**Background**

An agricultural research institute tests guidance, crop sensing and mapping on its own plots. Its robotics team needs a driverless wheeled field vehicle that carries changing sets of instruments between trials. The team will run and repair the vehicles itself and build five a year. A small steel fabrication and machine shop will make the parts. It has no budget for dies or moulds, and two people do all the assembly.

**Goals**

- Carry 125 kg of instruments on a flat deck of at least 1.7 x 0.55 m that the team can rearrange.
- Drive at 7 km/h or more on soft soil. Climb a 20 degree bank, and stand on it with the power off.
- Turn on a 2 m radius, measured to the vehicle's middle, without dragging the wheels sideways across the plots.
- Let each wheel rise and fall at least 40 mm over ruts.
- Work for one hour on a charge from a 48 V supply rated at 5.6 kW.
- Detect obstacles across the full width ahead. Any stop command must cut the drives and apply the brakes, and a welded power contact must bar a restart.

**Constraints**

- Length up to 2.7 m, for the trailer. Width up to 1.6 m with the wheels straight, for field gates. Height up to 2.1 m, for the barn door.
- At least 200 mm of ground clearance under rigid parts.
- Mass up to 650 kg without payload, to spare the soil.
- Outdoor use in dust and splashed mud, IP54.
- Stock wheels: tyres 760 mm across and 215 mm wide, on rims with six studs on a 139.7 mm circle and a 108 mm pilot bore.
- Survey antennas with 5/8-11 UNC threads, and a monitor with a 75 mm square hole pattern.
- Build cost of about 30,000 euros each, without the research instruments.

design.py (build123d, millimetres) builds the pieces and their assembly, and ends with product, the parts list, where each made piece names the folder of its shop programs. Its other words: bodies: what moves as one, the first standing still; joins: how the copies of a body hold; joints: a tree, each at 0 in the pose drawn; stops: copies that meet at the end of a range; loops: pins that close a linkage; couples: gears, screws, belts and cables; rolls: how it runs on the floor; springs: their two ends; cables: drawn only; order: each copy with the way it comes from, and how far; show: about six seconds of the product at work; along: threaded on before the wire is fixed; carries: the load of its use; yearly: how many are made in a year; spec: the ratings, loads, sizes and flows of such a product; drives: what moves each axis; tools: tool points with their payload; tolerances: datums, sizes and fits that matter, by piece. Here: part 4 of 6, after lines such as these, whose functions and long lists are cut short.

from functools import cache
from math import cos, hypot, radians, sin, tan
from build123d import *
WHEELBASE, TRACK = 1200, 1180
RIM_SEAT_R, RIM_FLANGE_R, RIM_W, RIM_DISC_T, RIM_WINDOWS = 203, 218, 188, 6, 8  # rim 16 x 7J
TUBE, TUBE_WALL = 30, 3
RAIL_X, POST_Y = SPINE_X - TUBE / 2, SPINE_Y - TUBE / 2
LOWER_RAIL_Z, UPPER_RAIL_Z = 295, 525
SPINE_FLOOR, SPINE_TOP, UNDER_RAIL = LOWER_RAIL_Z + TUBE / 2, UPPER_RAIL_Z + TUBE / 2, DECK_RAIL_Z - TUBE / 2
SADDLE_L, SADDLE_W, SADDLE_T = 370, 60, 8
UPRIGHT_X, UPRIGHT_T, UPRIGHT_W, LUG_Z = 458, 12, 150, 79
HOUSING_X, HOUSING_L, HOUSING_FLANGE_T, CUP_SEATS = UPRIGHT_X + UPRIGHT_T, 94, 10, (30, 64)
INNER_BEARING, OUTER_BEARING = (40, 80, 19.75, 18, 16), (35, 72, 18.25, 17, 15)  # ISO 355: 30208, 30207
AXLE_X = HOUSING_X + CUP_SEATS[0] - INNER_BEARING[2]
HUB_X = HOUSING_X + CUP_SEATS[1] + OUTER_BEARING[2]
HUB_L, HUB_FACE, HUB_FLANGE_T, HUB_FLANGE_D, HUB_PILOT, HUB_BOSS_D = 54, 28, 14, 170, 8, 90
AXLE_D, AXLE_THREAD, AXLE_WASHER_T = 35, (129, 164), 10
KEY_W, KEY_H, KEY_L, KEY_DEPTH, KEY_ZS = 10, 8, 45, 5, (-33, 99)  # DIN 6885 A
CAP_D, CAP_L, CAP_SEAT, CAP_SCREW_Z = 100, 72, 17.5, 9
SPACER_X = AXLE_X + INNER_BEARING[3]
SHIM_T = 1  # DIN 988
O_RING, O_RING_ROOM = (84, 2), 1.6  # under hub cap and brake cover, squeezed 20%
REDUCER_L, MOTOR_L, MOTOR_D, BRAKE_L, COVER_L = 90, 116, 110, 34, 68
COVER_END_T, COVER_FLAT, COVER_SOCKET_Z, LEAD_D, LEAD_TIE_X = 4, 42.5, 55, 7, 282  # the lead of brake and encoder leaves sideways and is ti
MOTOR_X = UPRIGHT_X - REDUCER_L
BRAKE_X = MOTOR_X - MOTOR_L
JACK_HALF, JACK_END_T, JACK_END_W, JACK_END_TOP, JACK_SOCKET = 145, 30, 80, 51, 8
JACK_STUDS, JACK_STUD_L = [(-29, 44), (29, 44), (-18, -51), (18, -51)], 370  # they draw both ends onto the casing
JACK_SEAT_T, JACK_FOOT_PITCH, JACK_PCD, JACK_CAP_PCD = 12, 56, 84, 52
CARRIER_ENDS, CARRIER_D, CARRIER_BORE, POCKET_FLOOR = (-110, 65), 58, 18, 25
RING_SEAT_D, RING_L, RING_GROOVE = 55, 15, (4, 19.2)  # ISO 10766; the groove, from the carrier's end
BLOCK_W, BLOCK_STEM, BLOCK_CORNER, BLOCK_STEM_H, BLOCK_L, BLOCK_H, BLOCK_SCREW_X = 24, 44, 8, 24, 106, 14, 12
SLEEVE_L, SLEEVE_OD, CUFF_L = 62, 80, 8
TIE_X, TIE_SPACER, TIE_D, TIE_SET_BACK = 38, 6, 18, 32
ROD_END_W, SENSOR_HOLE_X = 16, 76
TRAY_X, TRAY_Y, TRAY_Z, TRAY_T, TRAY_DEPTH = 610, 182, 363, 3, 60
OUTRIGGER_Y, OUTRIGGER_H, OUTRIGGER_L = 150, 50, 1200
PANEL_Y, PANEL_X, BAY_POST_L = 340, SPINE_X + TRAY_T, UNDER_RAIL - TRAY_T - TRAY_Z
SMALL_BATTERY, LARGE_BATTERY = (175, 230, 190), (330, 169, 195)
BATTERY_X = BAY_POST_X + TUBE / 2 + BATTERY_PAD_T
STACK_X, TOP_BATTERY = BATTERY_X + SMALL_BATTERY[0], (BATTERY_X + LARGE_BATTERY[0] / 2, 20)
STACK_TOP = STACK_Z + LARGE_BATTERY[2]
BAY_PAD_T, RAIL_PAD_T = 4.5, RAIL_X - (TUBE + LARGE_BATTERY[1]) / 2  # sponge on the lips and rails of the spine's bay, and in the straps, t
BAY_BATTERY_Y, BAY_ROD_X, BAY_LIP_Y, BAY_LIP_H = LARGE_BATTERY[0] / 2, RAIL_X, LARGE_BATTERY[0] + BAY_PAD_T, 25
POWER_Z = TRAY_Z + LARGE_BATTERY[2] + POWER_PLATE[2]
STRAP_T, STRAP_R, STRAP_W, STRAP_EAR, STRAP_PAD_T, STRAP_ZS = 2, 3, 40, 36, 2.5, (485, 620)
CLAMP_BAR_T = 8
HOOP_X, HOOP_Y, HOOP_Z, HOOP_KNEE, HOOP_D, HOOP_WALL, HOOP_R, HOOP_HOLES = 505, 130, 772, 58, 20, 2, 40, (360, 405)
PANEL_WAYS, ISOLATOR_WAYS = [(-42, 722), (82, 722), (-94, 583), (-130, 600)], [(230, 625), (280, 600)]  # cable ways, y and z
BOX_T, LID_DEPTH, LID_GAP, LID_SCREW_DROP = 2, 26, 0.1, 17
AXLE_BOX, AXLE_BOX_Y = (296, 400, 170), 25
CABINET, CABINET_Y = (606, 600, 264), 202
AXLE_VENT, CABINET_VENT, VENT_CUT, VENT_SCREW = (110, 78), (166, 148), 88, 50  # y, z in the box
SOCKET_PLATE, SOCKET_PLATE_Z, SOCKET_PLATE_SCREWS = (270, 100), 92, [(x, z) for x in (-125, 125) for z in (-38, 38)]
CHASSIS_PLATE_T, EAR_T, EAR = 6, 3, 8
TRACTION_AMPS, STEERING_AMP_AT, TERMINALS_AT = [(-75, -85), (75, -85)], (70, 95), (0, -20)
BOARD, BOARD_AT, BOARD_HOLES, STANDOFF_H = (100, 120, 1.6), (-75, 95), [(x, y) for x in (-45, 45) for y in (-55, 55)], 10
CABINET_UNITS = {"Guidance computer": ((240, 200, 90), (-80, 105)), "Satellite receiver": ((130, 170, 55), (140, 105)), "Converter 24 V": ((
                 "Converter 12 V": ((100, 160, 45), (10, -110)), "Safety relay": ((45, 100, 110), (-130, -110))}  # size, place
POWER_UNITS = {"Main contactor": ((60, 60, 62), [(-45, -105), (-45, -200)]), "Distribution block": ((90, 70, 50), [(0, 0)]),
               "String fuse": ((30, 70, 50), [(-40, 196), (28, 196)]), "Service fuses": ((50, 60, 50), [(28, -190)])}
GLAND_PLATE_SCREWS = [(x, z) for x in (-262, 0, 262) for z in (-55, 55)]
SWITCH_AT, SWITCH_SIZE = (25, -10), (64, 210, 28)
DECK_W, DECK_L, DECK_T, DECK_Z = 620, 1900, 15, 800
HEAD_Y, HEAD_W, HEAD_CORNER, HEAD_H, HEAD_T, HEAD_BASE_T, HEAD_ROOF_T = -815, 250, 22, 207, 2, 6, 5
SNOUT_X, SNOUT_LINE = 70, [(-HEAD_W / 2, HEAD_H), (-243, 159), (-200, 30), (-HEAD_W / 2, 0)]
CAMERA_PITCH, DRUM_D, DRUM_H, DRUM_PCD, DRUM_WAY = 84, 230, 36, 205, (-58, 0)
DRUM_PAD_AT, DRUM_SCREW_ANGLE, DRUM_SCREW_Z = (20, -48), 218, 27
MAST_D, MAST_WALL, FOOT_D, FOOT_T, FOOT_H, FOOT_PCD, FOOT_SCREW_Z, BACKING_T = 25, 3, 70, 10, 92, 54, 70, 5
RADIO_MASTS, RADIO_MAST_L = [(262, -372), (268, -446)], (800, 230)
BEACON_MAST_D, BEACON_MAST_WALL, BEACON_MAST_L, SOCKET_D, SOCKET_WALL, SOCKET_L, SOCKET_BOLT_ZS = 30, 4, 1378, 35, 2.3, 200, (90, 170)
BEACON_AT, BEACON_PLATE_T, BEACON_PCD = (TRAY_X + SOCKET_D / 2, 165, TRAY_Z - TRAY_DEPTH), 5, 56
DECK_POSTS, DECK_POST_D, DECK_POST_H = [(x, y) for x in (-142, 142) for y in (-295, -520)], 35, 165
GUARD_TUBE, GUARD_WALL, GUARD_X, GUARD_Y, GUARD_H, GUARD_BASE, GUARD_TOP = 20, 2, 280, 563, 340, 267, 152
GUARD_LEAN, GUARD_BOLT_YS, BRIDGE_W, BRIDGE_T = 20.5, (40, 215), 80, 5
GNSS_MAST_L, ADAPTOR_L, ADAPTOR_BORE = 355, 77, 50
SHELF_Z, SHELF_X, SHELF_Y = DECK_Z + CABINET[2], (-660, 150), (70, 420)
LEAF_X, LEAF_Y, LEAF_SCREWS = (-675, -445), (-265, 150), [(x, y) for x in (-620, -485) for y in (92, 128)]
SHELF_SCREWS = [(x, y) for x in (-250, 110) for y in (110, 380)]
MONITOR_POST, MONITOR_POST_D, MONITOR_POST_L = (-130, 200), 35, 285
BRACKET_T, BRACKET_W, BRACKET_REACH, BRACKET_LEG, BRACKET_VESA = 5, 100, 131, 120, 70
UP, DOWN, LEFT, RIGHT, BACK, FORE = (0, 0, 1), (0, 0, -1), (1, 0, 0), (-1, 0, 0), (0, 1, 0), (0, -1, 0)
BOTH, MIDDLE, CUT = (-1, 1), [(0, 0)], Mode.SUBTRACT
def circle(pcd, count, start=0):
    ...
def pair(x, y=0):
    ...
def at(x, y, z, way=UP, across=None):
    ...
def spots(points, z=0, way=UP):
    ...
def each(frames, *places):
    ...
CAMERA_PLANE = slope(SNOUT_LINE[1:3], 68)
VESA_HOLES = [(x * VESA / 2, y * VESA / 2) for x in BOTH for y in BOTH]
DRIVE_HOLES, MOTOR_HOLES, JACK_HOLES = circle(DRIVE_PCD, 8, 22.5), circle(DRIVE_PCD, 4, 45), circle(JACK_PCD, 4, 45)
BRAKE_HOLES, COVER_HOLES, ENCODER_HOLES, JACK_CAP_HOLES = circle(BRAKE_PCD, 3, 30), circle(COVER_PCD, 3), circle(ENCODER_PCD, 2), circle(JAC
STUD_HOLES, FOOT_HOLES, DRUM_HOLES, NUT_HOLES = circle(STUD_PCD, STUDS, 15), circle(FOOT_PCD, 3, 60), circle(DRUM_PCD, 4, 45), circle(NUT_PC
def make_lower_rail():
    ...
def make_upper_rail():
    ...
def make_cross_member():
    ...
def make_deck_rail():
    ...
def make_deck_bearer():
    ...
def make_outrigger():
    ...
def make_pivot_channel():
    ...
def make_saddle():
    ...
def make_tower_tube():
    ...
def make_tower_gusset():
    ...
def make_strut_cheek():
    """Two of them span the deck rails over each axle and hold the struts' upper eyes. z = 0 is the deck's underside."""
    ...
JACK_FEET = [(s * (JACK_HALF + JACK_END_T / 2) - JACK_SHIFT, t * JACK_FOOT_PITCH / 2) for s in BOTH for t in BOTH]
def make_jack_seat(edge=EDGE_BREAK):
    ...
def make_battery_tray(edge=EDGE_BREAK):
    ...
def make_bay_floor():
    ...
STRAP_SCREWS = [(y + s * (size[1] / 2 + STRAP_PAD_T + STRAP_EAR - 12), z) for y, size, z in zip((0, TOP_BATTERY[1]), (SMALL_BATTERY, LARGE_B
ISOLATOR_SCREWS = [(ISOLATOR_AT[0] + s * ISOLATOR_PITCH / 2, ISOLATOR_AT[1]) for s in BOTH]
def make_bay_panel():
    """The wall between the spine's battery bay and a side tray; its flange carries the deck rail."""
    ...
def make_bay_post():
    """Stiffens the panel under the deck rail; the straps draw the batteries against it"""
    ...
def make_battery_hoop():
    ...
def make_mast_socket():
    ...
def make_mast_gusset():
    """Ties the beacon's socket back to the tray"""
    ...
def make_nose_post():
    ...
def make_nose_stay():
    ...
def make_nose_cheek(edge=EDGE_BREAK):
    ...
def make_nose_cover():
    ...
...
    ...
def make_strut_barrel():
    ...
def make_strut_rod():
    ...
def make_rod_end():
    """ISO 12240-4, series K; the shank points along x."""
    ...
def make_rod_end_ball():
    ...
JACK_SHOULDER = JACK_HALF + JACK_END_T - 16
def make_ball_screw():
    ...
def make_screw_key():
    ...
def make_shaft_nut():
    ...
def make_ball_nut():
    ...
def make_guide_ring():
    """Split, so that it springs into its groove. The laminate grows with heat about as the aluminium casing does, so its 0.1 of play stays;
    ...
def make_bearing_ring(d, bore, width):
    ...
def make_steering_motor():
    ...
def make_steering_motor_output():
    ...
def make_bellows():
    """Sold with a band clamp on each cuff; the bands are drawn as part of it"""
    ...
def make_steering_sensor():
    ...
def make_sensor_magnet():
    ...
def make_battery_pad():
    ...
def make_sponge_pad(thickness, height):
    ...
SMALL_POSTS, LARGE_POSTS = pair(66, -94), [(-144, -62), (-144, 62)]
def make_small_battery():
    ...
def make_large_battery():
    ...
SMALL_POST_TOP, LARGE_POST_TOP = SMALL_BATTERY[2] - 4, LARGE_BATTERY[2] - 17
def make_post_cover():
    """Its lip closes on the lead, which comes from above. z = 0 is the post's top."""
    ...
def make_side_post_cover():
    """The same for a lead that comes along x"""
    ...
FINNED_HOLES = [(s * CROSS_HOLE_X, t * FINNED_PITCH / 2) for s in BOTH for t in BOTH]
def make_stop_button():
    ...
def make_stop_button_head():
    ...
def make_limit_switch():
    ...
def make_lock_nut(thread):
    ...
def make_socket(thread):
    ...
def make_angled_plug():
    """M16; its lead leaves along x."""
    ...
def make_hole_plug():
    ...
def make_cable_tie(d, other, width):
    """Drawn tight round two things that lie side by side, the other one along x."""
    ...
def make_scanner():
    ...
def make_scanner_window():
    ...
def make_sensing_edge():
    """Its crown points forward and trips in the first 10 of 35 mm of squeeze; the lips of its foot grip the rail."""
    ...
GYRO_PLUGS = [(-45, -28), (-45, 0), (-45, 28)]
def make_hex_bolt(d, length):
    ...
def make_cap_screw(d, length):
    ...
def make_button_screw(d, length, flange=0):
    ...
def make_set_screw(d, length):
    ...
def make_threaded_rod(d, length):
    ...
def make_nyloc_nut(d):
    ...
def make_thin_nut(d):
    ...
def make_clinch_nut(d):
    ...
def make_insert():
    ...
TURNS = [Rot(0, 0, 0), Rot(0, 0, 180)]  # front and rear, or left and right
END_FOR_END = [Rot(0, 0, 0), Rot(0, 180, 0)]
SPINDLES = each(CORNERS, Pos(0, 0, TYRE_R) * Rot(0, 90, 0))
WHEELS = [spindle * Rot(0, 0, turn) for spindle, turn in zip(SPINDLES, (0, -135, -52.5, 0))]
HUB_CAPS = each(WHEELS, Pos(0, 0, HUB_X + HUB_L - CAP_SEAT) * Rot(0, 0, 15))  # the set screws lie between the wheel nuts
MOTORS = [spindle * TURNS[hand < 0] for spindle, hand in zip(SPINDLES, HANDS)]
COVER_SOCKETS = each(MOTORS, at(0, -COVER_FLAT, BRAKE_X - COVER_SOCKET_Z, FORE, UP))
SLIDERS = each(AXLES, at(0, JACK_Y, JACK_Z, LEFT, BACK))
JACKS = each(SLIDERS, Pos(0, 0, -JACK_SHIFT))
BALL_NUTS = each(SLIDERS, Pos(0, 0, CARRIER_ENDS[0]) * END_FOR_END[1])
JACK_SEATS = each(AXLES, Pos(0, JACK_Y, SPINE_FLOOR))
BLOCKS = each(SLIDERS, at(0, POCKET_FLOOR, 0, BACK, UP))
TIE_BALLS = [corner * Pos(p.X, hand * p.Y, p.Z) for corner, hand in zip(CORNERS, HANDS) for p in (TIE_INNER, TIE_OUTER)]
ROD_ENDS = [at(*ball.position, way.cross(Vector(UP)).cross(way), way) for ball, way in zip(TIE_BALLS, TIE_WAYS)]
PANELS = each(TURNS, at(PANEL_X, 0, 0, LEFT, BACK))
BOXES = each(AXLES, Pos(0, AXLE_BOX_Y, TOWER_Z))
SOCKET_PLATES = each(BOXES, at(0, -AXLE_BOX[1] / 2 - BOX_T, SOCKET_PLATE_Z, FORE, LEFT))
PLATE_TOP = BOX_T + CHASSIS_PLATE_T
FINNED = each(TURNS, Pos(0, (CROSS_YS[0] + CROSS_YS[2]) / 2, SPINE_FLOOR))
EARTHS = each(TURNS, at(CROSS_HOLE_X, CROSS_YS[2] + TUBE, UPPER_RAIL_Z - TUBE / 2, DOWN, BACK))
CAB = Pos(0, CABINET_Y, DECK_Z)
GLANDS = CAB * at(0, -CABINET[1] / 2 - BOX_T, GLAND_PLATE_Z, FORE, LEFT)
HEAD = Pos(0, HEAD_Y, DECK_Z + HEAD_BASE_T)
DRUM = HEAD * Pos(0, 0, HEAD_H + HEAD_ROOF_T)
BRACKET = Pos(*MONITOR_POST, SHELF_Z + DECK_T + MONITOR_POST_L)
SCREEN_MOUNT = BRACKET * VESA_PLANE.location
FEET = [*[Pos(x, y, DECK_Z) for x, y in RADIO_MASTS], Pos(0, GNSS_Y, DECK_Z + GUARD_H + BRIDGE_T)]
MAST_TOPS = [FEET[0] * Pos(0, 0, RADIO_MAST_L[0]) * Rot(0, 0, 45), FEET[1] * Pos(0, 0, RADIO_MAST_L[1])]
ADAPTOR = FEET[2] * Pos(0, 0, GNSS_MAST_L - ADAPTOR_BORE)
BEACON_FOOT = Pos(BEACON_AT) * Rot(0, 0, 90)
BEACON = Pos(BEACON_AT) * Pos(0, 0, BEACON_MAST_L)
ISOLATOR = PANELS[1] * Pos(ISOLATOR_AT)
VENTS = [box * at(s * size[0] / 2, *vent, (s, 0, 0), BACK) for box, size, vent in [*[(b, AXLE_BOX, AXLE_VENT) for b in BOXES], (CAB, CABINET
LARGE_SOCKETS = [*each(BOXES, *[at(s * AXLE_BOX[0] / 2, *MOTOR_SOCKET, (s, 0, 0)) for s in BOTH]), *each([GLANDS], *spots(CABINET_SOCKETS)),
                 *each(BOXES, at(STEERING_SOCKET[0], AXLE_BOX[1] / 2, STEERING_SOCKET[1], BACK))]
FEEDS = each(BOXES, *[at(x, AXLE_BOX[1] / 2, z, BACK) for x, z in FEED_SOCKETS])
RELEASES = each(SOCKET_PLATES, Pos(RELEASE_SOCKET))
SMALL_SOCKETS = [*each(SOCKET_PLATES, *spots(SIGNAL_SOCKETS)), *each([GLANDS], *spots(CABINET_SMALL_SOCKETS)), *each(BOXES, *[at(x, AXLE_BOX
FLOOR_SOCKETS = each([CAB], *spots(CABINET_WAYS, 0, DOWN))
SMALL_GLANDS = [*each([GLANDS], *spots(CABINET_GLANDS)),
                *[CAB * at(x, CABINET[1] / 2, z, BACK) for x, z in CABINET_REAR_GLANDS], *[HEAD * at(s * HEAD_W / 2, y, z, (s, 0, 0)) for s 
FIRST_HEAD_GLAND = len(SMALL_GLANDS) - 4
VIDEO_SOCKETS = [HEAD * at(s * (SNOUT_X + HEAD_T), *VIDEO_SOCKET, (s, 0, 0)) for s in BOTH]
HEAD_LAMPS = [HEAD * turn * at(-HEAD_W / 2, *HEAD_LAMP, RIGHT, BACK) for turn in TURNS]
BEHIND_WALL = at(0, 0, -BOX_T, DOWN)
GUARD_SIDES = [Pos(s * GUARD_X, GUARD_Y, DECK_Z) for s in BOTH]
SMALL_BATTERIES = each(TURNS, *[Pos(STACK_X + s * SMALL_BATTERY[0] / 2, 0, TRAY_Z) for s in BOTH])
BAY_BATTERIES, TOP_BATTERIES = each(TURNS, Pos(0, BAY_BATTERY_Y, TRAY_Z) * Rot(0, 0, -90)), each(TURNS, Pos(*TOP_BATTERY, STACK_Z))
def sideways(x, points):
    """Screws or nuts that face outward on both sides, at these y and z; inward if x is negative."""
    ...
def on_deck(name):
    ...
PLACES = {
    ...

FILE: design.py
    "Bearing housing": each(SPINDLES, Pos(0, 0, HOUSING_X)),
    "Housing screw": each(SPINDLES, *spots(DRIVE_HOLES, HOUSING_X + HOUSING_FLANGE_T)),
    "Inner bearing cup": each(SPINDLES, at(0, 0, HOUSING_X + CUP_SEATS[0], DOWN)),
    "Inner bearing cone": each(SPINDLES, at(0, 0, HOUSING_X + CUP_SEATS[0], DOWN)),
    "Outer bearing cup": each(SPINDLES, Pos(0, 0, HOUSING_X + CUP_SEATS[1])),
    "Outer bearing cone": each(SPINDLES, Pos(0, 0, HOUSING_X + CUP_SEATS[1])),
    "Hub seal": each(SPINDLES, at(0, 0, HOUSING_X + HOUSING_L - 1, DOWN)),
    "Axle": each(WHEELS, Pos(0, 0, AXLE_X)),
    "Axle key": each(WHEELS, *[at(AXLE_D / 2 - KEY_DEPTH, 0, AXLE_X + z, LEFT, UP) for z in KEY_ZS]),
    "Bearing shim": each(WHEELS, Pos(0, 0, SPACER_X)),
    "Bearing spacer": each(WHEELS, Pos(0, 0, SPACER_X + SHIM_T)),
    "Hub": each(WHEELS, Pos(0, 0, HUB_X)),
    "Axle washer": each(WHEELS, Pos(0, 0, HUB_X + HUB_L)),
    "Axle nut": each(WHEELS, Pos(0, 0, HUB_X + HUB_L + AXLE_WASHER_T)),
    "Hub cap": HUB_CAPS,
    "Hub cap seal": each(WHEELS, Pos(0, 0, HUB_X + HUB_L - O_RING_ROOM / 2)),
    "Hub cap screw": each(HUB_CAPS, *[at(0, s * (CAP_D / 2 - 0.05), CAP_SCREW_Z, (0, s, 0)) for s in BOTH]),
    "Wheel stud": each(WHEELS, *spots(STUD_HOLES, HUB_X + HUB_FACE - HUB_FLANGE_T, DOWN)),
    "Wheel nut": each(WHEELS, *spots(STUD_HOLES, HUB_X + HUB_FACE + RIM_DISC_T)),
    "Rim": each(WHEELS, Pos(0, 0, TRACK / 2)),
    "Tyre valve": each(WHEELS, Pos(0, 0, TRACK / 2) * Pos(VALVE_AT)),
    "Tyre": each(WHEELS, Pos(0, 0, TRACK / 2)),
    "Reducer case": each(SPINDLES, Pos(0, 0, UPRIGHT_X)),
    "Reducer carrier": each(WHEELS, Pos(0, 0, UPRIGHT_X)),
    "Reducer sun": each(MOTORS, Pos(0, 0, UPRIGHT_X)),
    "Wheel motor stator": each(MOTORS, Pos(0, 0, MOTOR_X)),
    "Wheel motor rotor": each(MOTORS, Pos(0, 0, MOTOR_X)),
    "Motor screw": each(SPINDLES, *spots(MOTOR_HOLES, MOTOR_X - 8, DOWN)),
    "Brake body": each(MOTORS, Pos(0, 0, BRAKE_X)),
    "Brake disc": each(MOTORS, Pos(0, 0, BRAKE_X)),
    "Brake screw": each(MOTORS, *spots(BRAKE_HOLES, BRAKE_X - BRAKE_L, DOWN)),
    "Wheel encoder": each(MOTORS, Pos(0, 0, BRAKE_X - BRAKE_L)),
    "Encoder disc": each(MOTORS, Pos(0, 0, BRAKE_X - BRAKE_L)),
    "Encoder screw": each(MOTORS, *spots(ENCODER_HOLES, BRAKE_X - BRAKE_L - 2, DOWN)),
    "Cover seal": each(MOTORS, at(0, 0, BRAKE_X - O_RING_ROOM / 2, DOWN)),
    "Brake cover": each(MOTORS, at(0, 0, BRAKE_X, DOWN, LEFT)),
    "Cover screw": each(MOTORS, *spots(COVER_HOLES, BRAKE_X - 4, DOWN)),
    "Cover socket": COVER_SOCKETS,
    "Cover plug": COVER_SOCKETS,
    "Motor cable tie": each(MOTORS, at(0, 0, LEAD_TIE_X, UP, FORE)),
    "Jack casing": JACKS,
    "Jack end": each(JACKS, *[end * Pos(0, 0, JACK_HALF) for end in END_FOR_END]),
    "Jack stud": each(JACKS, *spots(JACK_STUDS, JACK_STUD_L / 2)),
    "Jack stud nut": each(JACKS, *each(END_FOR_END, *spots(JACK_STUDS, JACK_HALF + JACK_END_T))),
    "Jack foot screw, thread lock": each(JACK_SEATS, *spots(JACK_FEET, 0, DOWN)),
    "Jack cap": each(JACKS, at(0, 0, -JACK_HALF - JACK_END_T, DOWN)),
    "Jack screw": each(JACKS, *spots(JACK_HOLES, JACK_HALF + JACK_END_T + 6), *spots(JACK_CAP_HOLES, -JACK_HALF - JACK_END_T - 6, DOWN)),
    "Ball screw": JACKS,
    "Ball nut": BALL_NUTS,
    "Ball nut screw": each(BALL_NUTS, *spots(NUT_HOLES, 10)),
    "Thrust bearing outer ring": each(JACKS, at(0, 0, -JACK_SHOULDER, DOWN)),
    "Thrust bearing inner ring": each(JACKS, at(0, 0, -JACK_SHOULDER, DOWN)),
    "Bearing nut": each(JACKS, at(0, 0, -JACK_HALF - JACK_END_T, DOWN)),
    "Steady bearing outer ring": each(JACKS, Pos(0, 0, JACK_SHOULDER)),
    "Steady bearing inner ring": each(JACKS, Pos(0, 0, JACK_SHOULDER)),
    "Jack key": each(JACKS, at(3.5, 0, JACK_SHOULDER + 29, LEFT, UP)),
    "Steering motor": each(JACKS, Pos(0, 0, JACK_HALF + JACK_END_T)),
    "Steering motor output": each(JACKS, Pos(0, 0, JACK_HALF + JACK_END_T)),
    "Nut carrier": SLIDERS,
    "Guide ring": each(SLIDERS, *[Pos(0, 0, end - s * sum(RING_GROOVE) / 2 - RING_L / 2) for end, s in zip(CARRIER_ENDS, BOTH)]),
    "Jack sleeve": each(SLIDERS, Pos(0, 0, -SLEEVE_L / 2)),
    "Bellows": each(SLIDERS, *[end * Pos(0, 0, SLEEVE_L / 2 - CUFF_L) for end in END_FOR_END]),
    "Steering block": BLOCKS,
    "Block screw": each(BLOCKS, *spots(pair(BLOCK_SCREW_X), BLOCK_STEM_H + BLOCK_H)),
    "Magnet insert": each(SLIDERS, at(0, -SLEEVE_OD / 2, 0, FORE)),
    "Sensor magnet": each(SLIDERS, at(0, -SLEEVE_OD / 2, 0, FORE)),
    "Steering position sensor": each(JACK_SEATS, Pos(0, 0, JACK_SEAT_T)),
    "Sensor screw, thread lock": each(JACK_SEATS, *spots(pair(SENSOR_HOLE_X), JACK_SEAT_T + EAR_T)),
    "Tie rod": each(ROD_ENDS[::2], at(TIE_SET_BACK, 0, 0, LEFT)),
    "Rod end": ROD_ENDS,
    "Rod end ball": TIE_BALLS,
    "Tie rod jam nut": each(ROD_ENDS, at(TIE_SET_BACK, 0, 0, RIGHT, BACK)),
    "Tie spacer": each(TIE_BALLS, Pos(0, 0, -ROD_END_W / 2 - TIE_SPACER)),
    "Tie bolt": each(TIE_BALLS[::2], Pos(0, 0, ROD_END_W / 2)),
    "Arm bolt": each(TIE_BALLS[1::2], Pos(0, 0, ROD_END_W / 2)),
    "Arm nut": each(TIE_BALLS[1::2], at(0, 0, -ROD_END_W / 2 - TIE_SPACER - UPRIGHT_T, DOWN)),
    "Battery pad": each(TURNS, Pos(BATTERY_X, 0, TRAY_Z + BAY_POST_L / 2)),
    "Bay pad": each(TURNS, Pos(0, BAY_LIP_Y - BAY_PAD_T / 2, TRAY_Z + BAY_LIP_H - 10)),
    "Rail pad": each(TURNS, *[Pos(RAIL_X - (TUBE + RAIL_PAD_T) / 2, s * BAY_BATTERY_Y, UPPER_RAIL_Z) * Rot(0, 0, 90) for s in BOTH]),
    "Small battery": SMALL_BATTERIES,
    "Large battery": BAY_BATTERIES + TOP_BATTERIES,
    "Post cover": [battery * Pos(*post, SMALL_POST_TOP) for battery, post in zip(SMALL_BATTERIES, 2 * SMALL_POSTS)] + each(BAY_BATTERIES, *spots(LARGE_POSTS, LARGE_POST_TOP)),
    "Side post cover": [battery * Pos(*post, SMALL_POST_TOP) * TURNS[post[0] < 0] for battery, post in zip(SMALL_BATTERIES, 2 * SMALL_POSTS[::-1])]
                       + each(TOP_BATTERIES, *[Pos(*post, LARGE_POST_TOP) * TURNS[1] for post in LARGE_POSTS]),
    "Lower strap": each(TURNS, Pos(PANEL_X, 0, STRAP_ZS[0])),
    "Upper strap": each(TURNS, Pos(PANEL_X, TOP_BATTERY[1], STRAP_ZS[1])),
    "Strap pad": [turn * Pos(x, y + s * (size[1] + STRAP_PAD_T) / 2, z)
                  for (x, y), size, z in zip(((STACK_X, 0), TOP_BATTERY), (SMALL_BATTERY, LARGE_BATTERY), STRAP_ZS) for turn in TURNS for s in BOTH],
    "Panel clinch nut": each(PANELS, *spots(STRAP_SCREWS, -TRAY_T, DOWN)) + each(PANELS[1:], *spots(ISOLATOR_SCREWS, -TRAY_T, DOWN)),
    "Strap screw, thread lock": each(PANELS, *spots(STRAP_SCREWS, STRAP_T)),
    "Clamp bar": each(TURNS, Pos(STACK_X, 0, STACK_TOP)),
    "Clamp rod": each(TURNS, *[Pos(STACK_X, s * OUTRIGGER_Y, STACK_TOP + CLAMP_BAR_T + 10) for s in BOTH]),
    "Bay rod": spots(pair(BAY_ROD_X), POWER_Z + 10),
    "Clamp nut": spots(pair(BAY_ROD_X), POWER_Z) + each(TURNS, *[Pos(STACK_X, s * OUTRIGGER_Y, STACK_TOP + CLAMP_BAR_T) for s in BOTH]),
    "Anchor nut": spots(pair(BAY_ROD_X), SPINE_FLOOR - TUBE, DOWN) + each(TURNS, *[at(STACK_X, s * OUTRIGGER_Y, SPINE_FLOOR, DOWN) for s in BOTH]),
    "Power plate": [Pos(0, 0, POWER_Z)],
    "Main contactor": spots(POWER_UNITS["Main contactor"][1], POWER_Z),
    "Distribution block": spots(POWER_UNITS["Distribution block"][1], POWER_Z),
    "String fuse": spots(POWER_UNITS["String fuse"][1], POWER_Z),
    "Service fuses": spots(POWER_UNITS["Service fuses"][1], POWER_Z),
    "Power unit screw": spots(POWER_SCREWS, POWER_Z + EAR_T),
    "Grommet": each(PANELS, *spots(PANEL_WAYS, -TRAY_T)),
    "Battery isolator": [ISOLATOR],
    "Isolator key": [ISOLATOR * at(34, 55, 34, BACK, LEFT)],
    "Isolator screw, nylon patch": each(PANELS[1:], *spots(ISOLATOR_SCREWS, 3)),
    "Battery charger": FINNED[:1],
    "Inverter": FINNED[1:],
    "Case rivet nut": each(FINNED, *spots(FINNED_HOLES)),
    "Case screw, thread lock": each(FINNED, *spots(FINNED_HOLES, 3)),
    "Earth rivet nut": EARTHS,
    "Earth lug": EARTHS,
    "Earth screw, thread lock": each(EARTHS, Pos(0, 0, 1)),
    "Radio stop receiver": [TURNS[1] * Pos(0, HOOP_Y - HOOP_D / 2, STACK_TOP)],
    "Radio modem case": [Pos(0, HOOP_Y - HOOP_D / 2, STACK_TOP)],
    "Hoop screw": each(TURNS, *[at(x, HOOP_Y + HOOP_D / 2, HOOP_Z, BACK) for x in HOOP_HOLES]),
    "Axle box": BOXES,
    "Axle box outer end": each(BOXES, Pos(0, (BOX_T - AXLE_BOX[1]) / 2, 0)),
    "Axle box inner end": each(BOXES, Pos(0, (AXLE_BOX[1] - BOX_T) / 2, 0)),
    "Box clinch nut": each(BOXES, *sideways(BOX_T - AXLE_BOX[0] / 2, lid_screws(AXLE_BOX) + vent_screws(*AXLE_VENT))),
    "End clinch nut": each(SOCKET_PLATES, *spots(SOCKET_PLATE_SCREWS, -2 * BOX_T, DOWN)),
    "Socket plate": each(SOCKET_PLATES, Pos(0, 0, -BOX_T)),
    "Socket plate screw, thread lock": each(SOCKET_PLATES, *spots(SOCKET_PLATE_SCREWS)),
    "Axle box lid": each(BOXES, Pos(0, 0, AXLE_BOX[2])),
    "Axle box gasket": each(BOXES, Pos(0, 0, AXLE_BOX[2] - BOX_T)),
    "Amplifier plate": each(BOXES, Pos(0, 0, BOX_T)),
    "Box bolt": each(BOXES, *spots(BOX_BOLTS, -SADDLE_T, DOWN)),
    "Traction amplifier": each(BOXES, *spots(TRACTION_AMPS, PLATE_TOP)),
    "Steering amplifier": each(BOXES, Pos(*STEERING_AMP_AT, PLATE_TOP)),
    "Supply terminals": each(BOXES, Pos(*TERMINALS_AT, PLATE_TOP)),
    "Amplifier screw, thread lock": each(BOXES, *spots(AMPLIFIER_SCREWS, PLATE_TOP + EAR_T)),
    "Standoff": each(BOXES, *spots(STANDOFFS, PLATE_TOP)),
    "Axle controller": each(BOXES, Pos(*BOARD_AT, PLATE_TOP + STANDOFF_H)),
    "Board screw": each(BOXES, *spots(STANDOFFS, PLATE_TOP + STANDOFF_H + BOARD[2])),
    "Filter fan": VENTS,
    "Vent screw, nylon patch": each(BOXES, *sideways(AXLE_BOX[0] / 2 + 3, vent_screws(*AXLE_VENT))) + each([CAB], *sideways(CABINET[0] / 2 + 3, vent_screws(*CABINET_VENT))),
    "Lid screw, thread lock": each(BOXES, *sideways(AXLE_BOX[0] / 2 + LID_GAP + BOX_T, lid_screws(AXLE_BOX))) + each([CAB], *sideways(CABINET[0] / 2 + LID_GAP + BOX_T, lid_screws(CABINET))),
    "Power socket": LARGE_SOCKETS,
    "Power plug": LARGE_SOCKETS,
    "Feed socket": FEEDS,
    "Feed plug": FEEDS,
    "Feed nut": each(FEEDS, BEHIND_WALL),
    "Signal socket": SMALL_SOCKETS,
    "Signal plug": SMALL_SOCKETS,
    "Release socket": RELEASES,
    "Release cap": RELEASES,
    "Release nut": each(RELEASES, BEHIND_WALL),
    "Floor socket": FLOOR_SOCKETS,
    "Floor plug": FLOOR_SOCKETS,
    "Floor nut": each(FLOOR_SOCKETS, BEHIND_WALL),
    "Signal gland": SMALL_GLANDS[:FIRST_HEAD_GLAND],
    "Head gland": SMALL_GLANDS[FIRST_HEAD_GLAND:],
    "Large lock nut": each(LARGE_SOCKETS, BEHIND_WALL),
    "Small lock nut": each(SMALL_SOCKETS + SMALL_GLANDS, BEHIND_WALL),
    "Deck": [Pos(0, 0, DECK_Z)],
    "Deck rivet nut": spots(DECK_SCREWS[::-1], DECK_Z - DECK_T),
    "Deck screw": spots(DECK_SCREWS, DECK_Z),
    "Deck bolt": spots(DECK_BOLTS, DECK_Z - DECK_T, DOWN),
    "Cabinet": [CAB],
    "Cabinet front": [CAB * Pos(0, (BOX_T - CABINET[1]) / 2, 0)],
    "Cabinet back": [CAB * Pos(0, (CABINET[1] - BOX_T) / 2, 0)],
    "Cabinet clinch nut": each([CAB], *sideways(BOX_T - CABINET[0] / 2, lid_screws(CABINET) + vent_screws(*CABINET_VENT))),
    "Front clinch nut": each([GLANDS], *spots(GLAND_PLATE_SCREWS, -2 * BOX_T, DOWN)),
    "Plate clinch nut": each([GLANDS], *spots(SWITCH_SCREWS, -BOX_T, DOWN)),
    "Cabinet gasket": [CAB * Pos(0, 0, CABINET[2] - BOX_T)],
    "Cabinet lid": [CAB * Pos(0, 0, CABINET[2])],
    "Cabinet plate": [CAB * Pos(0, 0, BOX_T)],
    "Gland plate": [GLANDS * Pos(0, 0, -BOX_T)],
    "Gland plate screw, nylon patch": each([GLANDS], *spots(GLAND_PLATE_SCREWS), *spots(SWITCH_SCREWS, EAR_T)),
    "Ethernet hub": [GLANDS * Pos(SWITCH_AT) * Rot(0, 0, 90)],
    "Guidance computer": [CAB * Pos(*CABINET_UNITS["Guidance computer"][1], PLATE_TOP)],
    "Satellite receiver": [CAB * Pos(*CABINET_UNITS["Satellite receiver"][1], PLATE_TOP)],
    "Converter 24 V": [CAB * Pos(*CABINET_UNITS["Converter 24 V"][1], PLATE_TOP)],
    "Converter 12 V": [CAB * Pos(*CABINET_UNITS["Converter 12 V"][1], PLATE_TOP)],
    "Safety relay": [CAB * Pos(*CABINET_UNITS["Safety relay"][1], PLATE_TOP)],
    "Cabinet unit screw, nylon patch": each([CAB], *spots(CABINET_SCREWS, PLATE_TOP + EAR_T)),
    "Shelf": [Pos(0, 0, SHELF_Z)],
    "Shelf leaf": [Pos(0, 0, SHELF_Z)],
    "Shelf screw": spots(SHELF_SCREWS, SHELF_Z - BOX_T, DOWN),
    "Leaf screw": spots(LEAF_SCREWS, SHELF_Z - DECK_T, DOWN),
    "Monitor post": [Pos(*MONITOR_POST, SHELF_Z + DECK_T)],
    "Post bolt": spots([MONITOR_POST], SHELF_Z - BOX_T, DOWN),
    "Monitor bracket": [BRACKET],
    "Bracket bolt, thread lock": [BRACKET * Pos(0, 0, BRACKET_T)],
    "Monitor": [SCREEN_MOUNT],
    "Monitor screen": [SCREEN_MOUNT],
    "Monitor screw": each([SCREEN_MOUNT], *spots(VESA_HOLES, -BRACKET_T, DOWN)),
    "Keyboard": [Pos(-495, 218, SHELF_Z + DECK_T)],
    "Mouse": [Pos(-262, 182, SHELF_Z + DECK_T) * Rot(0, 0, -40)],
    "Projector": [Pos(18, 44, SHELF_Z + DECK_T) * Rot(0, 0, -18)],
    "Laptop": [Pos(405, -35, STACK_TOP + 232)],
    "Deck post": spots(DECK_POSTS, DECK_Z),
    "Interface box": on_deck("Interface box"),
    "Gyro box": on_deck("Gyro box"),
    "Gyro plug": each(on_deck("Gyro box"), *spots(GYRO_PLUGS, 62)),
    "Terminal hub": on_deck("Terminal hub"),
    "Vision computer": on_deck("Vision computer"),
    "Head base": [HEAD],
    "Head side": each([HEAD], *TURNS),
    "Head back": [HEAD * Pos(0, HEAD_W / 2, 0)],
    "Head roof": [HEAD * Pos(0, 0, HEAD_H)],
    "Snout": [HEAD],
    "Snout cheek": [HEAD * Pos(s * (SNOUT_X + HEAD_T / 2), 0, 0) for s in BOTH],
    "Head lamp": HEAD_LAMPS,
    "Head lamp nut": each(HEAD_LAMPS, BEHIND_WALL),
    "Head clinch nut": each(each([HEAD], *TURNS), *each(HEAD_SCREWS, BEHIND_WALL)),
    "Head screw, thread lock": each(each([HEAD], *TURNS), HEAD_SCREWS[0]),
    "Head wing screw": each(each([HEAD], *TURNS), HEAD_SCREWS[1]),
    "Video socket": VIDEO_SOCKETS,
    "Video socket nut": each(VIDEO_SOCKETS, BEHIND_WALL),
    "Camera": [HEAD * CAMERA_PLANE.offset(-HEAD_T).location],
    "Camera screw, thread lock": each([HEAD * CAMERA_PLANE.location], *spots(pair(CAMERA_PITCH / 2))),
    "Head drum": [DRUM],
    "Drum screw": each([DRUM], *spots(DRUM_HOLES, DRUM_H)),
    "Drum side screw, thread lock": [DRUM * DRUM_SIDE],
    "Drum pad": [DRUM * Pos(*DRUM_PAD_AT, DRUM_H)],
    "Dish antenna": [DRUM * Pos(0, 0, DRUM_H)],
    "Dish bumper": [DRUM * Pos(0, 0, DRUM_H)],
    "Antenna bolt": [DRUM * at(0, 0, DRUM_H - 8, DOWN)],
    "Mast foot": FEET,
    "Backing plate": spots(RADIO_MASTS, DECK_Z - DECK_T - BACKING_T),
    "Foot bolt": spots(FOOT_BOLTS, DECK_Z - DECK_T - BACKING_T, DOWN),
    "Radio mast": FEET[:1],
    "Network mast": FEET[1:2],
    "Antenna mast": FEET[2:],
    "Radio antenna": MAST_TOPS[:1],
    "Network antenna": MAST_TOPS[1:],
    "Antenna adaptor": [ADAPTOR],
    "Satellite antenna": [ADAPTOR * Pos(0, 0, ADAPTOR_L)],
    "Mast set screw": [place * at(MAST_D / 2 + 8, 0, z, LEFT) for places, z in ((FEET, FOOT_SCREW_Z), (MAST_TOPS, -15), ([ADAPTOR], ADAPTOR_BORE / 2)) for place in places],
    "Beacon mast": [BEACON_FOOT],
    "Mast plug": [BEACON_FOOT],
    "Beacon plate": [BEACON],
    "Beacon": [BEACON * Pos(0, 0, BEACON_PLATE_T)],
    "Beacon lens": [BEACON * Pos(0, 0, BEACON_PLATE_T)],
    "Flange screw, nylon patch": each(FEET[2:], *spots(FOOT_HOLES, -BRIDGE_T, DOWN)) + each([BEACON], *spots(circle(BEACON_PCD, 2), 0, DOWN)),
    "Mast bolt": [BEACON_FOOT * at(SOCKET_D / 2, 0, z, LEFT) for z in SOCKET_BOLT_ZS],
    "Mast nut": [BEACON_FOOT * at(-SOCKET_D / 2, 0, z, RIGHT) for z in SOCKET_BOLT_ZS],
    "Guard sill": each(GUARD_SIDES, Pos(0, GUARD_BASE / 2, GUARD_TUBE / 2)),
    "Guard post": each(GUARD_SIDES, Pos(0, GUARD_TUBE / 2, GUARD_H / 2)),
    "Guard brace": each(GUARD_SIDES, Pos(0, GUARD_TOP - 11 + GUARD_RISE / 2 * tan(radians(GUARD_LEAN)), GUARD_H / 2) * Rot(GUARD_LEAN, 0, 0)),
    "Guard top": each(GUARD_SIDES, Pos(0, GUARD_TOP / 2, GUARD_H - GUARD_TUBE / 2)),
    "Guard rail": [Pos(0, GUARD_Y + y, DECK_Z + GUARD_H - GUARD_TUBE / 2) for y in (GUARD_TUBE / 2, GUARD_TOP - GUARD_TUBE / 2)],
    "Guard bridge": [FEET[2] * Pos(0, 0, -BRIDGE_T)],
    "Guard bolt": spots(GUARD_BOLTS, DECK_Z - DECK_T, DOWN),
    "Guard nut": spots(GUARD_BOLTS, DECK_Z + GUARD_TUBE),
}

if __name__ == "__main__":
    assembly = Compound(children=[
        *[place * make_lower_rail() for place in PLACES["Lower rail"]],  # Lower rail
        *[place * make_upper_rail() for place in PLACES["Upper rail"]],  # Upper rail
        *[place * make_cross_member() for place in PLACES["Cross member"]],  # Cross member
        *[place * make_deck_rail() for place in PLACES["Deck rail"]],  # Deck rail
        *[place * make_deck_bearer() for place in PLACES["Deck bearer"]],  # Deck bearer
        *[place * make_outrigger() for place in PLACES["Outrigger"]],  # Outrigger
        *[place * make_pivot_channel() for place in PLACES["Pivot channel"]],  # Pivot channel
        *[place * make_saddle() for place in PLACES["Saddle"]],  # Saddle
        *[place * make_tower_tube() for place in PLACES["Tower tube"]],  # Tower tube
        *[place * make_tower_gusset() for place in PLACES["Tower gusset"]],  # Tower gusset
        *[place * make_strut_cheek() for place in PLACES["Strut cheek"]],  # Strut cheek
        *[place * make_jack_seat() for place in PLACES["Jack seat"]],  # Jack seat
        *[place * make_battery_tray() for place in PLACES["Battery tray"]],  # Battery tray
        *[place * make_bay_floor() for place in PLACES["Bay floor"]],  # Bay floor
        *[place * make_bay_panel() for place in PLACES["Bay panel"]],  # Bay panel
        *[place * make_bay_post() for place in PLACES["Bay post"]],  # Bay post
        *[place * make_battery_hoop() for place in PLACES["Battery hoop"]],  # Battery hoop
        *[place * make_mast_socket() for place in PLACES["Mast socket"]],  # Mast socket
        *[place * make_mast_gusset() for place in PLACES["Mast gusset"]],  # Mast gusset
        *[place * make_nose_post() for place in PLACES["Nose post"]],  # Nose post
        *[place * make_nose_stay() for place in PLACES["Nose stay"]],  # Nose stay
        *[place * make_nose_cheek() for place in PLACES["Nose cheek"]],  # Nose cheek
        *[place * make_nose_cover() for place in PLACES["Nose cover"]],  # Nose cover
        *[place * make_clinch_nut(6) for place in PLACES["Nose clinch nut"]],  # Nose clinch nut
        *[place * make_hex_bolt(8, 80) for place in PLACES["Nose bolt"]],  # Nose bolt
        *[place * make_hex_bolt(8, 50) for place in PLACES["Stay bolt"]],  # Stay bolt
        *[place * make_nyloc_nut(8) for place in PLACES["Nose nut"]],  # Nose nut
        *[place * make_hood_rib() for place in PLACES["Hood rib"]],  # Hood rib
        *[place * make_hood_bar() for place in PLACES["Hood bar"]],  # Hood bar
        *[place * make_hood() for place in PLACES["Hood"]],  # Hood
        *[place * make_hole_plug() for place in PLACES["Hood plug"]],  # Hood plug
        *[place * make_button_screw(6, 10) for place in PLACES["Hood screw, thread lock"]],  # Hood screw, thread lock
        *[place * make_scanner_cradle() for place in PLACES["Scanner cradle"]],  # Scanner cradle
        *[place * make_button_screw(6, 16) for place in PLACES["Cradle screw, thread lock"]],  # Cradle screw, thread lock
        *[place * make_scanner() for place in PLACES["Laser scanner"]],  # Laser scanner
        *[place * make_scanner_window() for place in PLACES["Scanner window"]],  # Scanner window
        *[place * make_hex_bolt(6, 12) for place in PLACES["Scanner screw, thread lock"]],  # Scanner screw, thread lock
        *[place * make_bumper_blade() for place in PLACES["Bumper blade"]],  # Bumper blade
        *[place * make_button_screw(6, 12) for place in PLACES["Blade screw, thread lock"]],  # Blade screw, thread lock
        *[place * make_bumper_rail() for place in PLACES["Bumper rail"]],  # Bumper rail
        *[place * make_sensing_edge() for place in PLACES["Sensing edge"]],  # Sensing edge
        *[place * make_clamp_strip() for place in PLACES["Clamp strip"]],  # Clamp strip
        *[place * make_hex_bolt(6, 25) for place in PLACES["Strip screw, thread lock"]],  # Strip screw, thread lock
        *[place * make_earthing_link() for place in PLACES["Earthing link"]],  # Earthing link
        *[place * make_limit_switch() for place in PLACES["Limit switch"]],  # Limit switch
        *[place * make_button_screw(4, 8) for place in PLACES["Cheek screw, thread lock"]],  # Cheek screw, thread lock
        *[place * make_stop_button() for place in PLACES["Emergency stop button"]],  # Emergency stop button
        *[place * make_stop_button_head() for place in PLACES["Emergency stop head"]],  # Emergency stop head
        *[place * make_lock_nut(22) for place in PLACES["Emergency stop nut"]],  # Emergency stop nut
        *[place * make_button_screw(4, 8) for place in PLACES["Nose cover screw, thread lock"]],  # Nose cover screw, thread lock
        *[place * make_wishbone_leg() for place in PLACES["Wishbone leg"]],  # Wishbone leg
        *[place * make_wishbone_eye() for place in PLACES["Wishbone eye"]],  # Wishbone eye
        *[place * make_wishbone_apex() for place in PLACES["Wishbone apex"]],  # Wishbone apex
        *[place * make_strut_tab() for place in PLACES["Strut tab"]],  # Strut tab
        *[place * make_pivot_bush() for place in PLACES["Pivot bush"]],  # Pivot bush
        *[place * make_pivot_sleeve() for place in PLACES["Pivot sleeve"]],  # Pivot sleeve
        *[place * make_hex_bolt(12, 65) for place in PLACES["Pivot bolt"]],  # Pivot bolt
        *[place * make_nyloc_nut(12) for place in PLACES["Pivot nut"]],  # Pivot nut
        *[place * make_ball_joint() for place in PLACES["Ball joint"]],  # Ball joint
        *[place * make_ball_stud() for place in PLACES["Ball stud"]],  # Ball stud
        *[place * make_ball_boot() for place in PLACES["Ball joint boot"]],  # Ball joint boot
        *[place * make_circlip() for place in PLACES["Ball joint circlip"]],  # Ball joint circlip
        *[place * make_nyloc_nut(12) for place in PLACES["Ball stud nut"]],  # Ball stud nut
        *[place * make_strut_head() for place in PLACES["Strut head"]],  # Strut head
        *[place * make_strut_barrel() for place in PLACES["Strut barrel"]],  # Strut barrel
        *[place * make_strut_rod() for place in PLACES["Strut rod"]],  # Strut rod
        *[place * make_hex_bolt(10, 65) for place in PLACES["Strut top bolt"]],  # Strut top bolt
        *[place * make_nyloc_nut(10) for place in PLACES["Strut top nut"]],  # Strut top nut
        *[place * make_hex_bolt(10, 50) for place in PLACES["Strut foot bolt"]],  # Strut foot bolt
        *[place * make_nyloc_nut(10) for place in PLACES["Strut foot nut"]],  # Strut foot nut
        *[place * make_upright_plate() for place in PLACES["Upright plate"]],  # Upright plate
        *[place * make_upright_lug() for place in PLACES["Upright lug"]],  # Upright lug
        *[place * make_steering_arm() for place in PLACES["Steering arm"]],  # Steering arm
        *[place * make_bearing_housing() for place in PLACES["Bearing housing"]],  # Bearing housing
        *[place * make_cap_screw(8, 35) for place in PLACES["Housing screw"]],  # Housing screw
        *[place * make_bearing_cup(INNER_BEARING) for place in PLACES["Inner bearing cup"]],  # Inner bearing cup
        *[place * make_bearing_cone(INNER_BEARING) for place in PLACES["Inner bearing cone"]],  # Inner bearing cone
        *[place * make_bearing_cup(OUTER_BEARING) for place in PLACES["Outer bearing cup"]],  # Outer bearing cup
        *[place * make_bearing_cone(OUTER_BEARING) for place in PLACES["Outer bearing cone"]],  # Outer bearing cone
        *[place * make_hub_seal() for place in PLACES["Hub seal"]],  # Hub seal
        *[place * make_axle() for place in PLACES["Axle"]],  # Axle
        *[place * make_key() for place in PLACES["Axle key"]],  # Axle key
        *[place * make_bearing_shim() for place in PLACES["Bearing shim"]],  # Bearing shim
        *[place * make_bearing_spacer() for place in PLACES["Bearing spacer"]],  # Bearing spacer
        *[place * make_hub() for place in PLACES["Hub"]],  # Hub
        *[place * make_axle_washer() for place in PLACES["Axle washer"]],  # Axle washer
        *[place * make_nyloc_nut(20) for place in PLACES["Axle nut"]],  # Axle nut
        *[place * make_hub_cap() for place in PLACES["Hub cap"]],  # Hub cap
        *[place * make_o_ring() for place in PLACES["Hub cap seal"]],  # Hub cap seal
        *[place * make_set_screw(5, 5) for place in PLACES["Hub cap screw"]],  # Hub cap screw
        *[place * make_wheel_stud() for place in PLACES["Wheel stud"]],  # Wheel stud
        *[place * make_wheel_nut() for place in PLACES["Wheel nut"]],  # Wheel nut
        *[place * make_rim() for place in PLACES["Rim"]],  # Rim
        *[place * make_tyre_valve() for place in PLACES["Tyre valve"]],  # Tyre valve
        *[place * make_tyre() for place in PLACES["Tyre"]],  # Tyre
        *[place * make_reducer_case() for place in PLACES["Reducer case"]],  # Reducer case
        *[place * make_reducer_carrier() for place in PLACES["Reducer carrier"]],  # Reducer carrier
        *[place * make_reducer_sun() for place in PLACES["Reducer sun"]],  # Reducer sun
        *[place * make_motor_stator() for place in PLACES["Wheel motor stator"]],  # Wheel motor stator
        *[place * make_motor_rotor() for place in PLACES["Wheel motor rotor"]],  # Wheel motor rotor
        *[place * make_cap_screw(6, 20) for place in PLACES["Motor screw"]],  # Motor screw
        *[place * make_brake_body() for place in PLACES["Brake body"]],  # Brake body
        *[place * make_brake_disc() for place in PLACES["Brake disc"]],  # Brake disc
        *[place * make_cap_screw(4, 40) for place in PLACES["Brake screw"]],  # Brake screw
        *[place * make_encoder_body() for place in PLACES["Wheel encoder"]],  # Wheel encoder
        *[place * make_encoder_disc() for place in PLACES["Encoder disc"]],  # Encoder disc
        *[place * make_cap_screw(3, 8) for place in PLACES["Encoder screw"]],  # Encoder screw
        *[place * make_o_ring() for place in PLACES["Cover seal"]],  # Cover seal
        *[place * make_brake_cover() for place in PLACES["Brake cover"]],  # Brake cover
        *[place * make_cap_screw(4, 12) for place in PLACES["Cover screw"]],  # Cover screw
        *[place * make_socket(16) for place in PLACES["Cover socket"]],  # Cover socket
        *[place * make_angled_plug() for place in PLACES["Cover plug"]],  # Cover plug
        *[place * make_cable_tie(MOTOR_D, LEAD_D, 4.8) for place in PLACES["Motor cable tie"]],  # Motor cable tie
        *[place * make_jack_casing() for place in PLACES["Jack casing"]],  # Jack casing
        *[place * make_jack_end() for place in PLACES["Jack end"]],  # Jack end
        *[place * make_threaded_rod(6, JACK_STUD_L) for place in PLACES["Jack stud"]],  # Jack stud
        *[place * make_nyloc_nut(6) for place in PLACES["Jack stud nut"]],  # Jack stud nut
        *[place * make_cap_screw(8, 25) for place in PLACES["Jack foot screw, thread lock"]],  # Jack foot screw, thread lock
        *[place * make_jack_cap() for place in PLACES["Jack cap"]],  # Jack cap
        *[place * make_cap_screw(5, 16) for place in PLACES["Jack screw"]],  # Jack screw
        *[place * make_ball_screw() for place in PLACES["Ball screw"]],  # Ball screw
        *[place * make_ball_nut() for place in PLACES["Ball nut"]],  # Ball nut
        *[place * make_cap_screw(5, 20) for place in PLACES["Ball nut screw"]],  # Ball nut screw
        *[place * make_bearing_ring(32, 18.5, 16) for place in PLACES["Thrust bearing outer ring"]],  # Thrust bearing outer ring
        *[place * make_bearing_ring(18.4, 12, 16) for place in PLACES["Thrust bearing inner ring"]],  # Thrust bearing inner ring
        *[place * make_shaft_nut() for place in PLACES["Bearing nut"]],  # Bearing nut
        *[place * make_bearing_ring(32, 18.5, 10) for place in PLACES["Steady bearing outer ring"]],  # Steady bearing outer ring
        *[place * make_bearing_ring(18.4, 12, 10) for place in PLACES["Steady bearing inner ring"]],  # Steady bearing inner ring
        *[place * make_screw_key() for place in PLACES["Jack key"]],  # Jack key
        *[place * make_steering_motor() for place in PLACES["Steering motor"]],  # Steering motor
        *[place * make_steering_motor_output() for place in PLACES["Steering motor output"]],  # Steering motor output
        *[place * make_nut_carrier() for place in PLACES["Nut carrier"]],  # Nut carrier
        *[place * make_guide_ring() for place in PLACES["Guide ring"]],  # Guide ring
        *[place * make_jack_sleeve() for place in PLACES["Jack sleeve"]],  # Jack sleeve
        *[place * make_bellows() for place in PLACES["Bellows"]],  # Bellows
        *[place * make_steering_block() for place in PLACES["Steering block"]],  # Steering block
        *[place * make_cap_screw(10, 50) for place in PLACES["Block screw"]],  # Block screw
        *[place * make_insert() for place in PLACES["Magnet insert"]],  # Magnet insert
        *[place * make_sensor_magnet() for place in PLACES["Sensor magnet"]],  # Sensor magnet
        *[place * make_steering_sensor() for place in PLACES["Steering position sensor"]],  # Steering position sensor
        *[place * make_cap_screw(4, 8) for place in PLACES["Sensor screw, thread lock"]],  # Sensor screw, thread lock
        *[place * make_tie_rod() for place in PLACES["Tie rod"]],  # Tie rod
        *[place * make_rod_end() for place in PLACES["Rod end"]],  # Rod end
        *[place * make_rod_end_ball() for place in PLACES["Rod end ball"]],  # Rod end ball
        *[place * make_thin_nut(12) for place in PLACES["Tie rod jam nut"]],  # Tie rod jam nut
        *[place * make_tie_spacer() for place in PLACES["Tie spacer"]],  # Tie spacer
        *[place * make_cap_screw(12, 35) for place in PLACES["Tie bolt"]],  # Tie bolt
        *[place * make_cap_screw(12, 55) for place in PLACES["Arm bolt"]],  # Arm bolt
        *[place * make_nyloc_nut(12) for place in PLACES["Arm nut"]],  # Arm nut
        *[place * make_battery_pad() for place in PLACES["Battery pad"]],  # Battery pad
        *[place * make_sponge_pad(BAY_PAD_T, 20) for place in PLACES["Bay pad"]],  # Bay pad
        *[place * make_sponge_pad(RAIL_PAD_T, 18) for place in PLACES["Rail pad"]],  # Rail pad
        *[place * make_small_battery() for place in PLACES["Small battery"]],  # Small battery
        *[place * make_large_battery() for place in PLACES["Large battery"]],  # Large battery
        *[place * make_post_cover() for place in PLACES["Post cover"]],  # Post cover
        *[place * make_side_post_cover() for place in PLACES["Side post cover"]],  # Side post cover
        *[place * make_lower_strap() for place in PLACES["Lower strap"]],  # Lower strap
        *[place * make_upper_strap() for place in PLACES["Upper strap"]],  # Upper strap
        *[place * make_sponge_pad(STRAP_PAD_T, 30) for place in PLACES["Strap pad"]],  # Strap pad
        *[place * make_clinch_nut(6) for place in PLACES["Panel clinch nut"]],  # Panel clinch nut
        *[place * make_hex_bolt(6, 12) for place in PLACES["Strap screw, thread lock"]],  # Strap screw, thread lock
        *[place * make_clamp_bar() for place in PLACES["Clamp bar"]],  # Clamp bar
        *[place * make_threaded_rod(6, 470) for place in PLACES["Clamp rod"]],  # Clamp rod
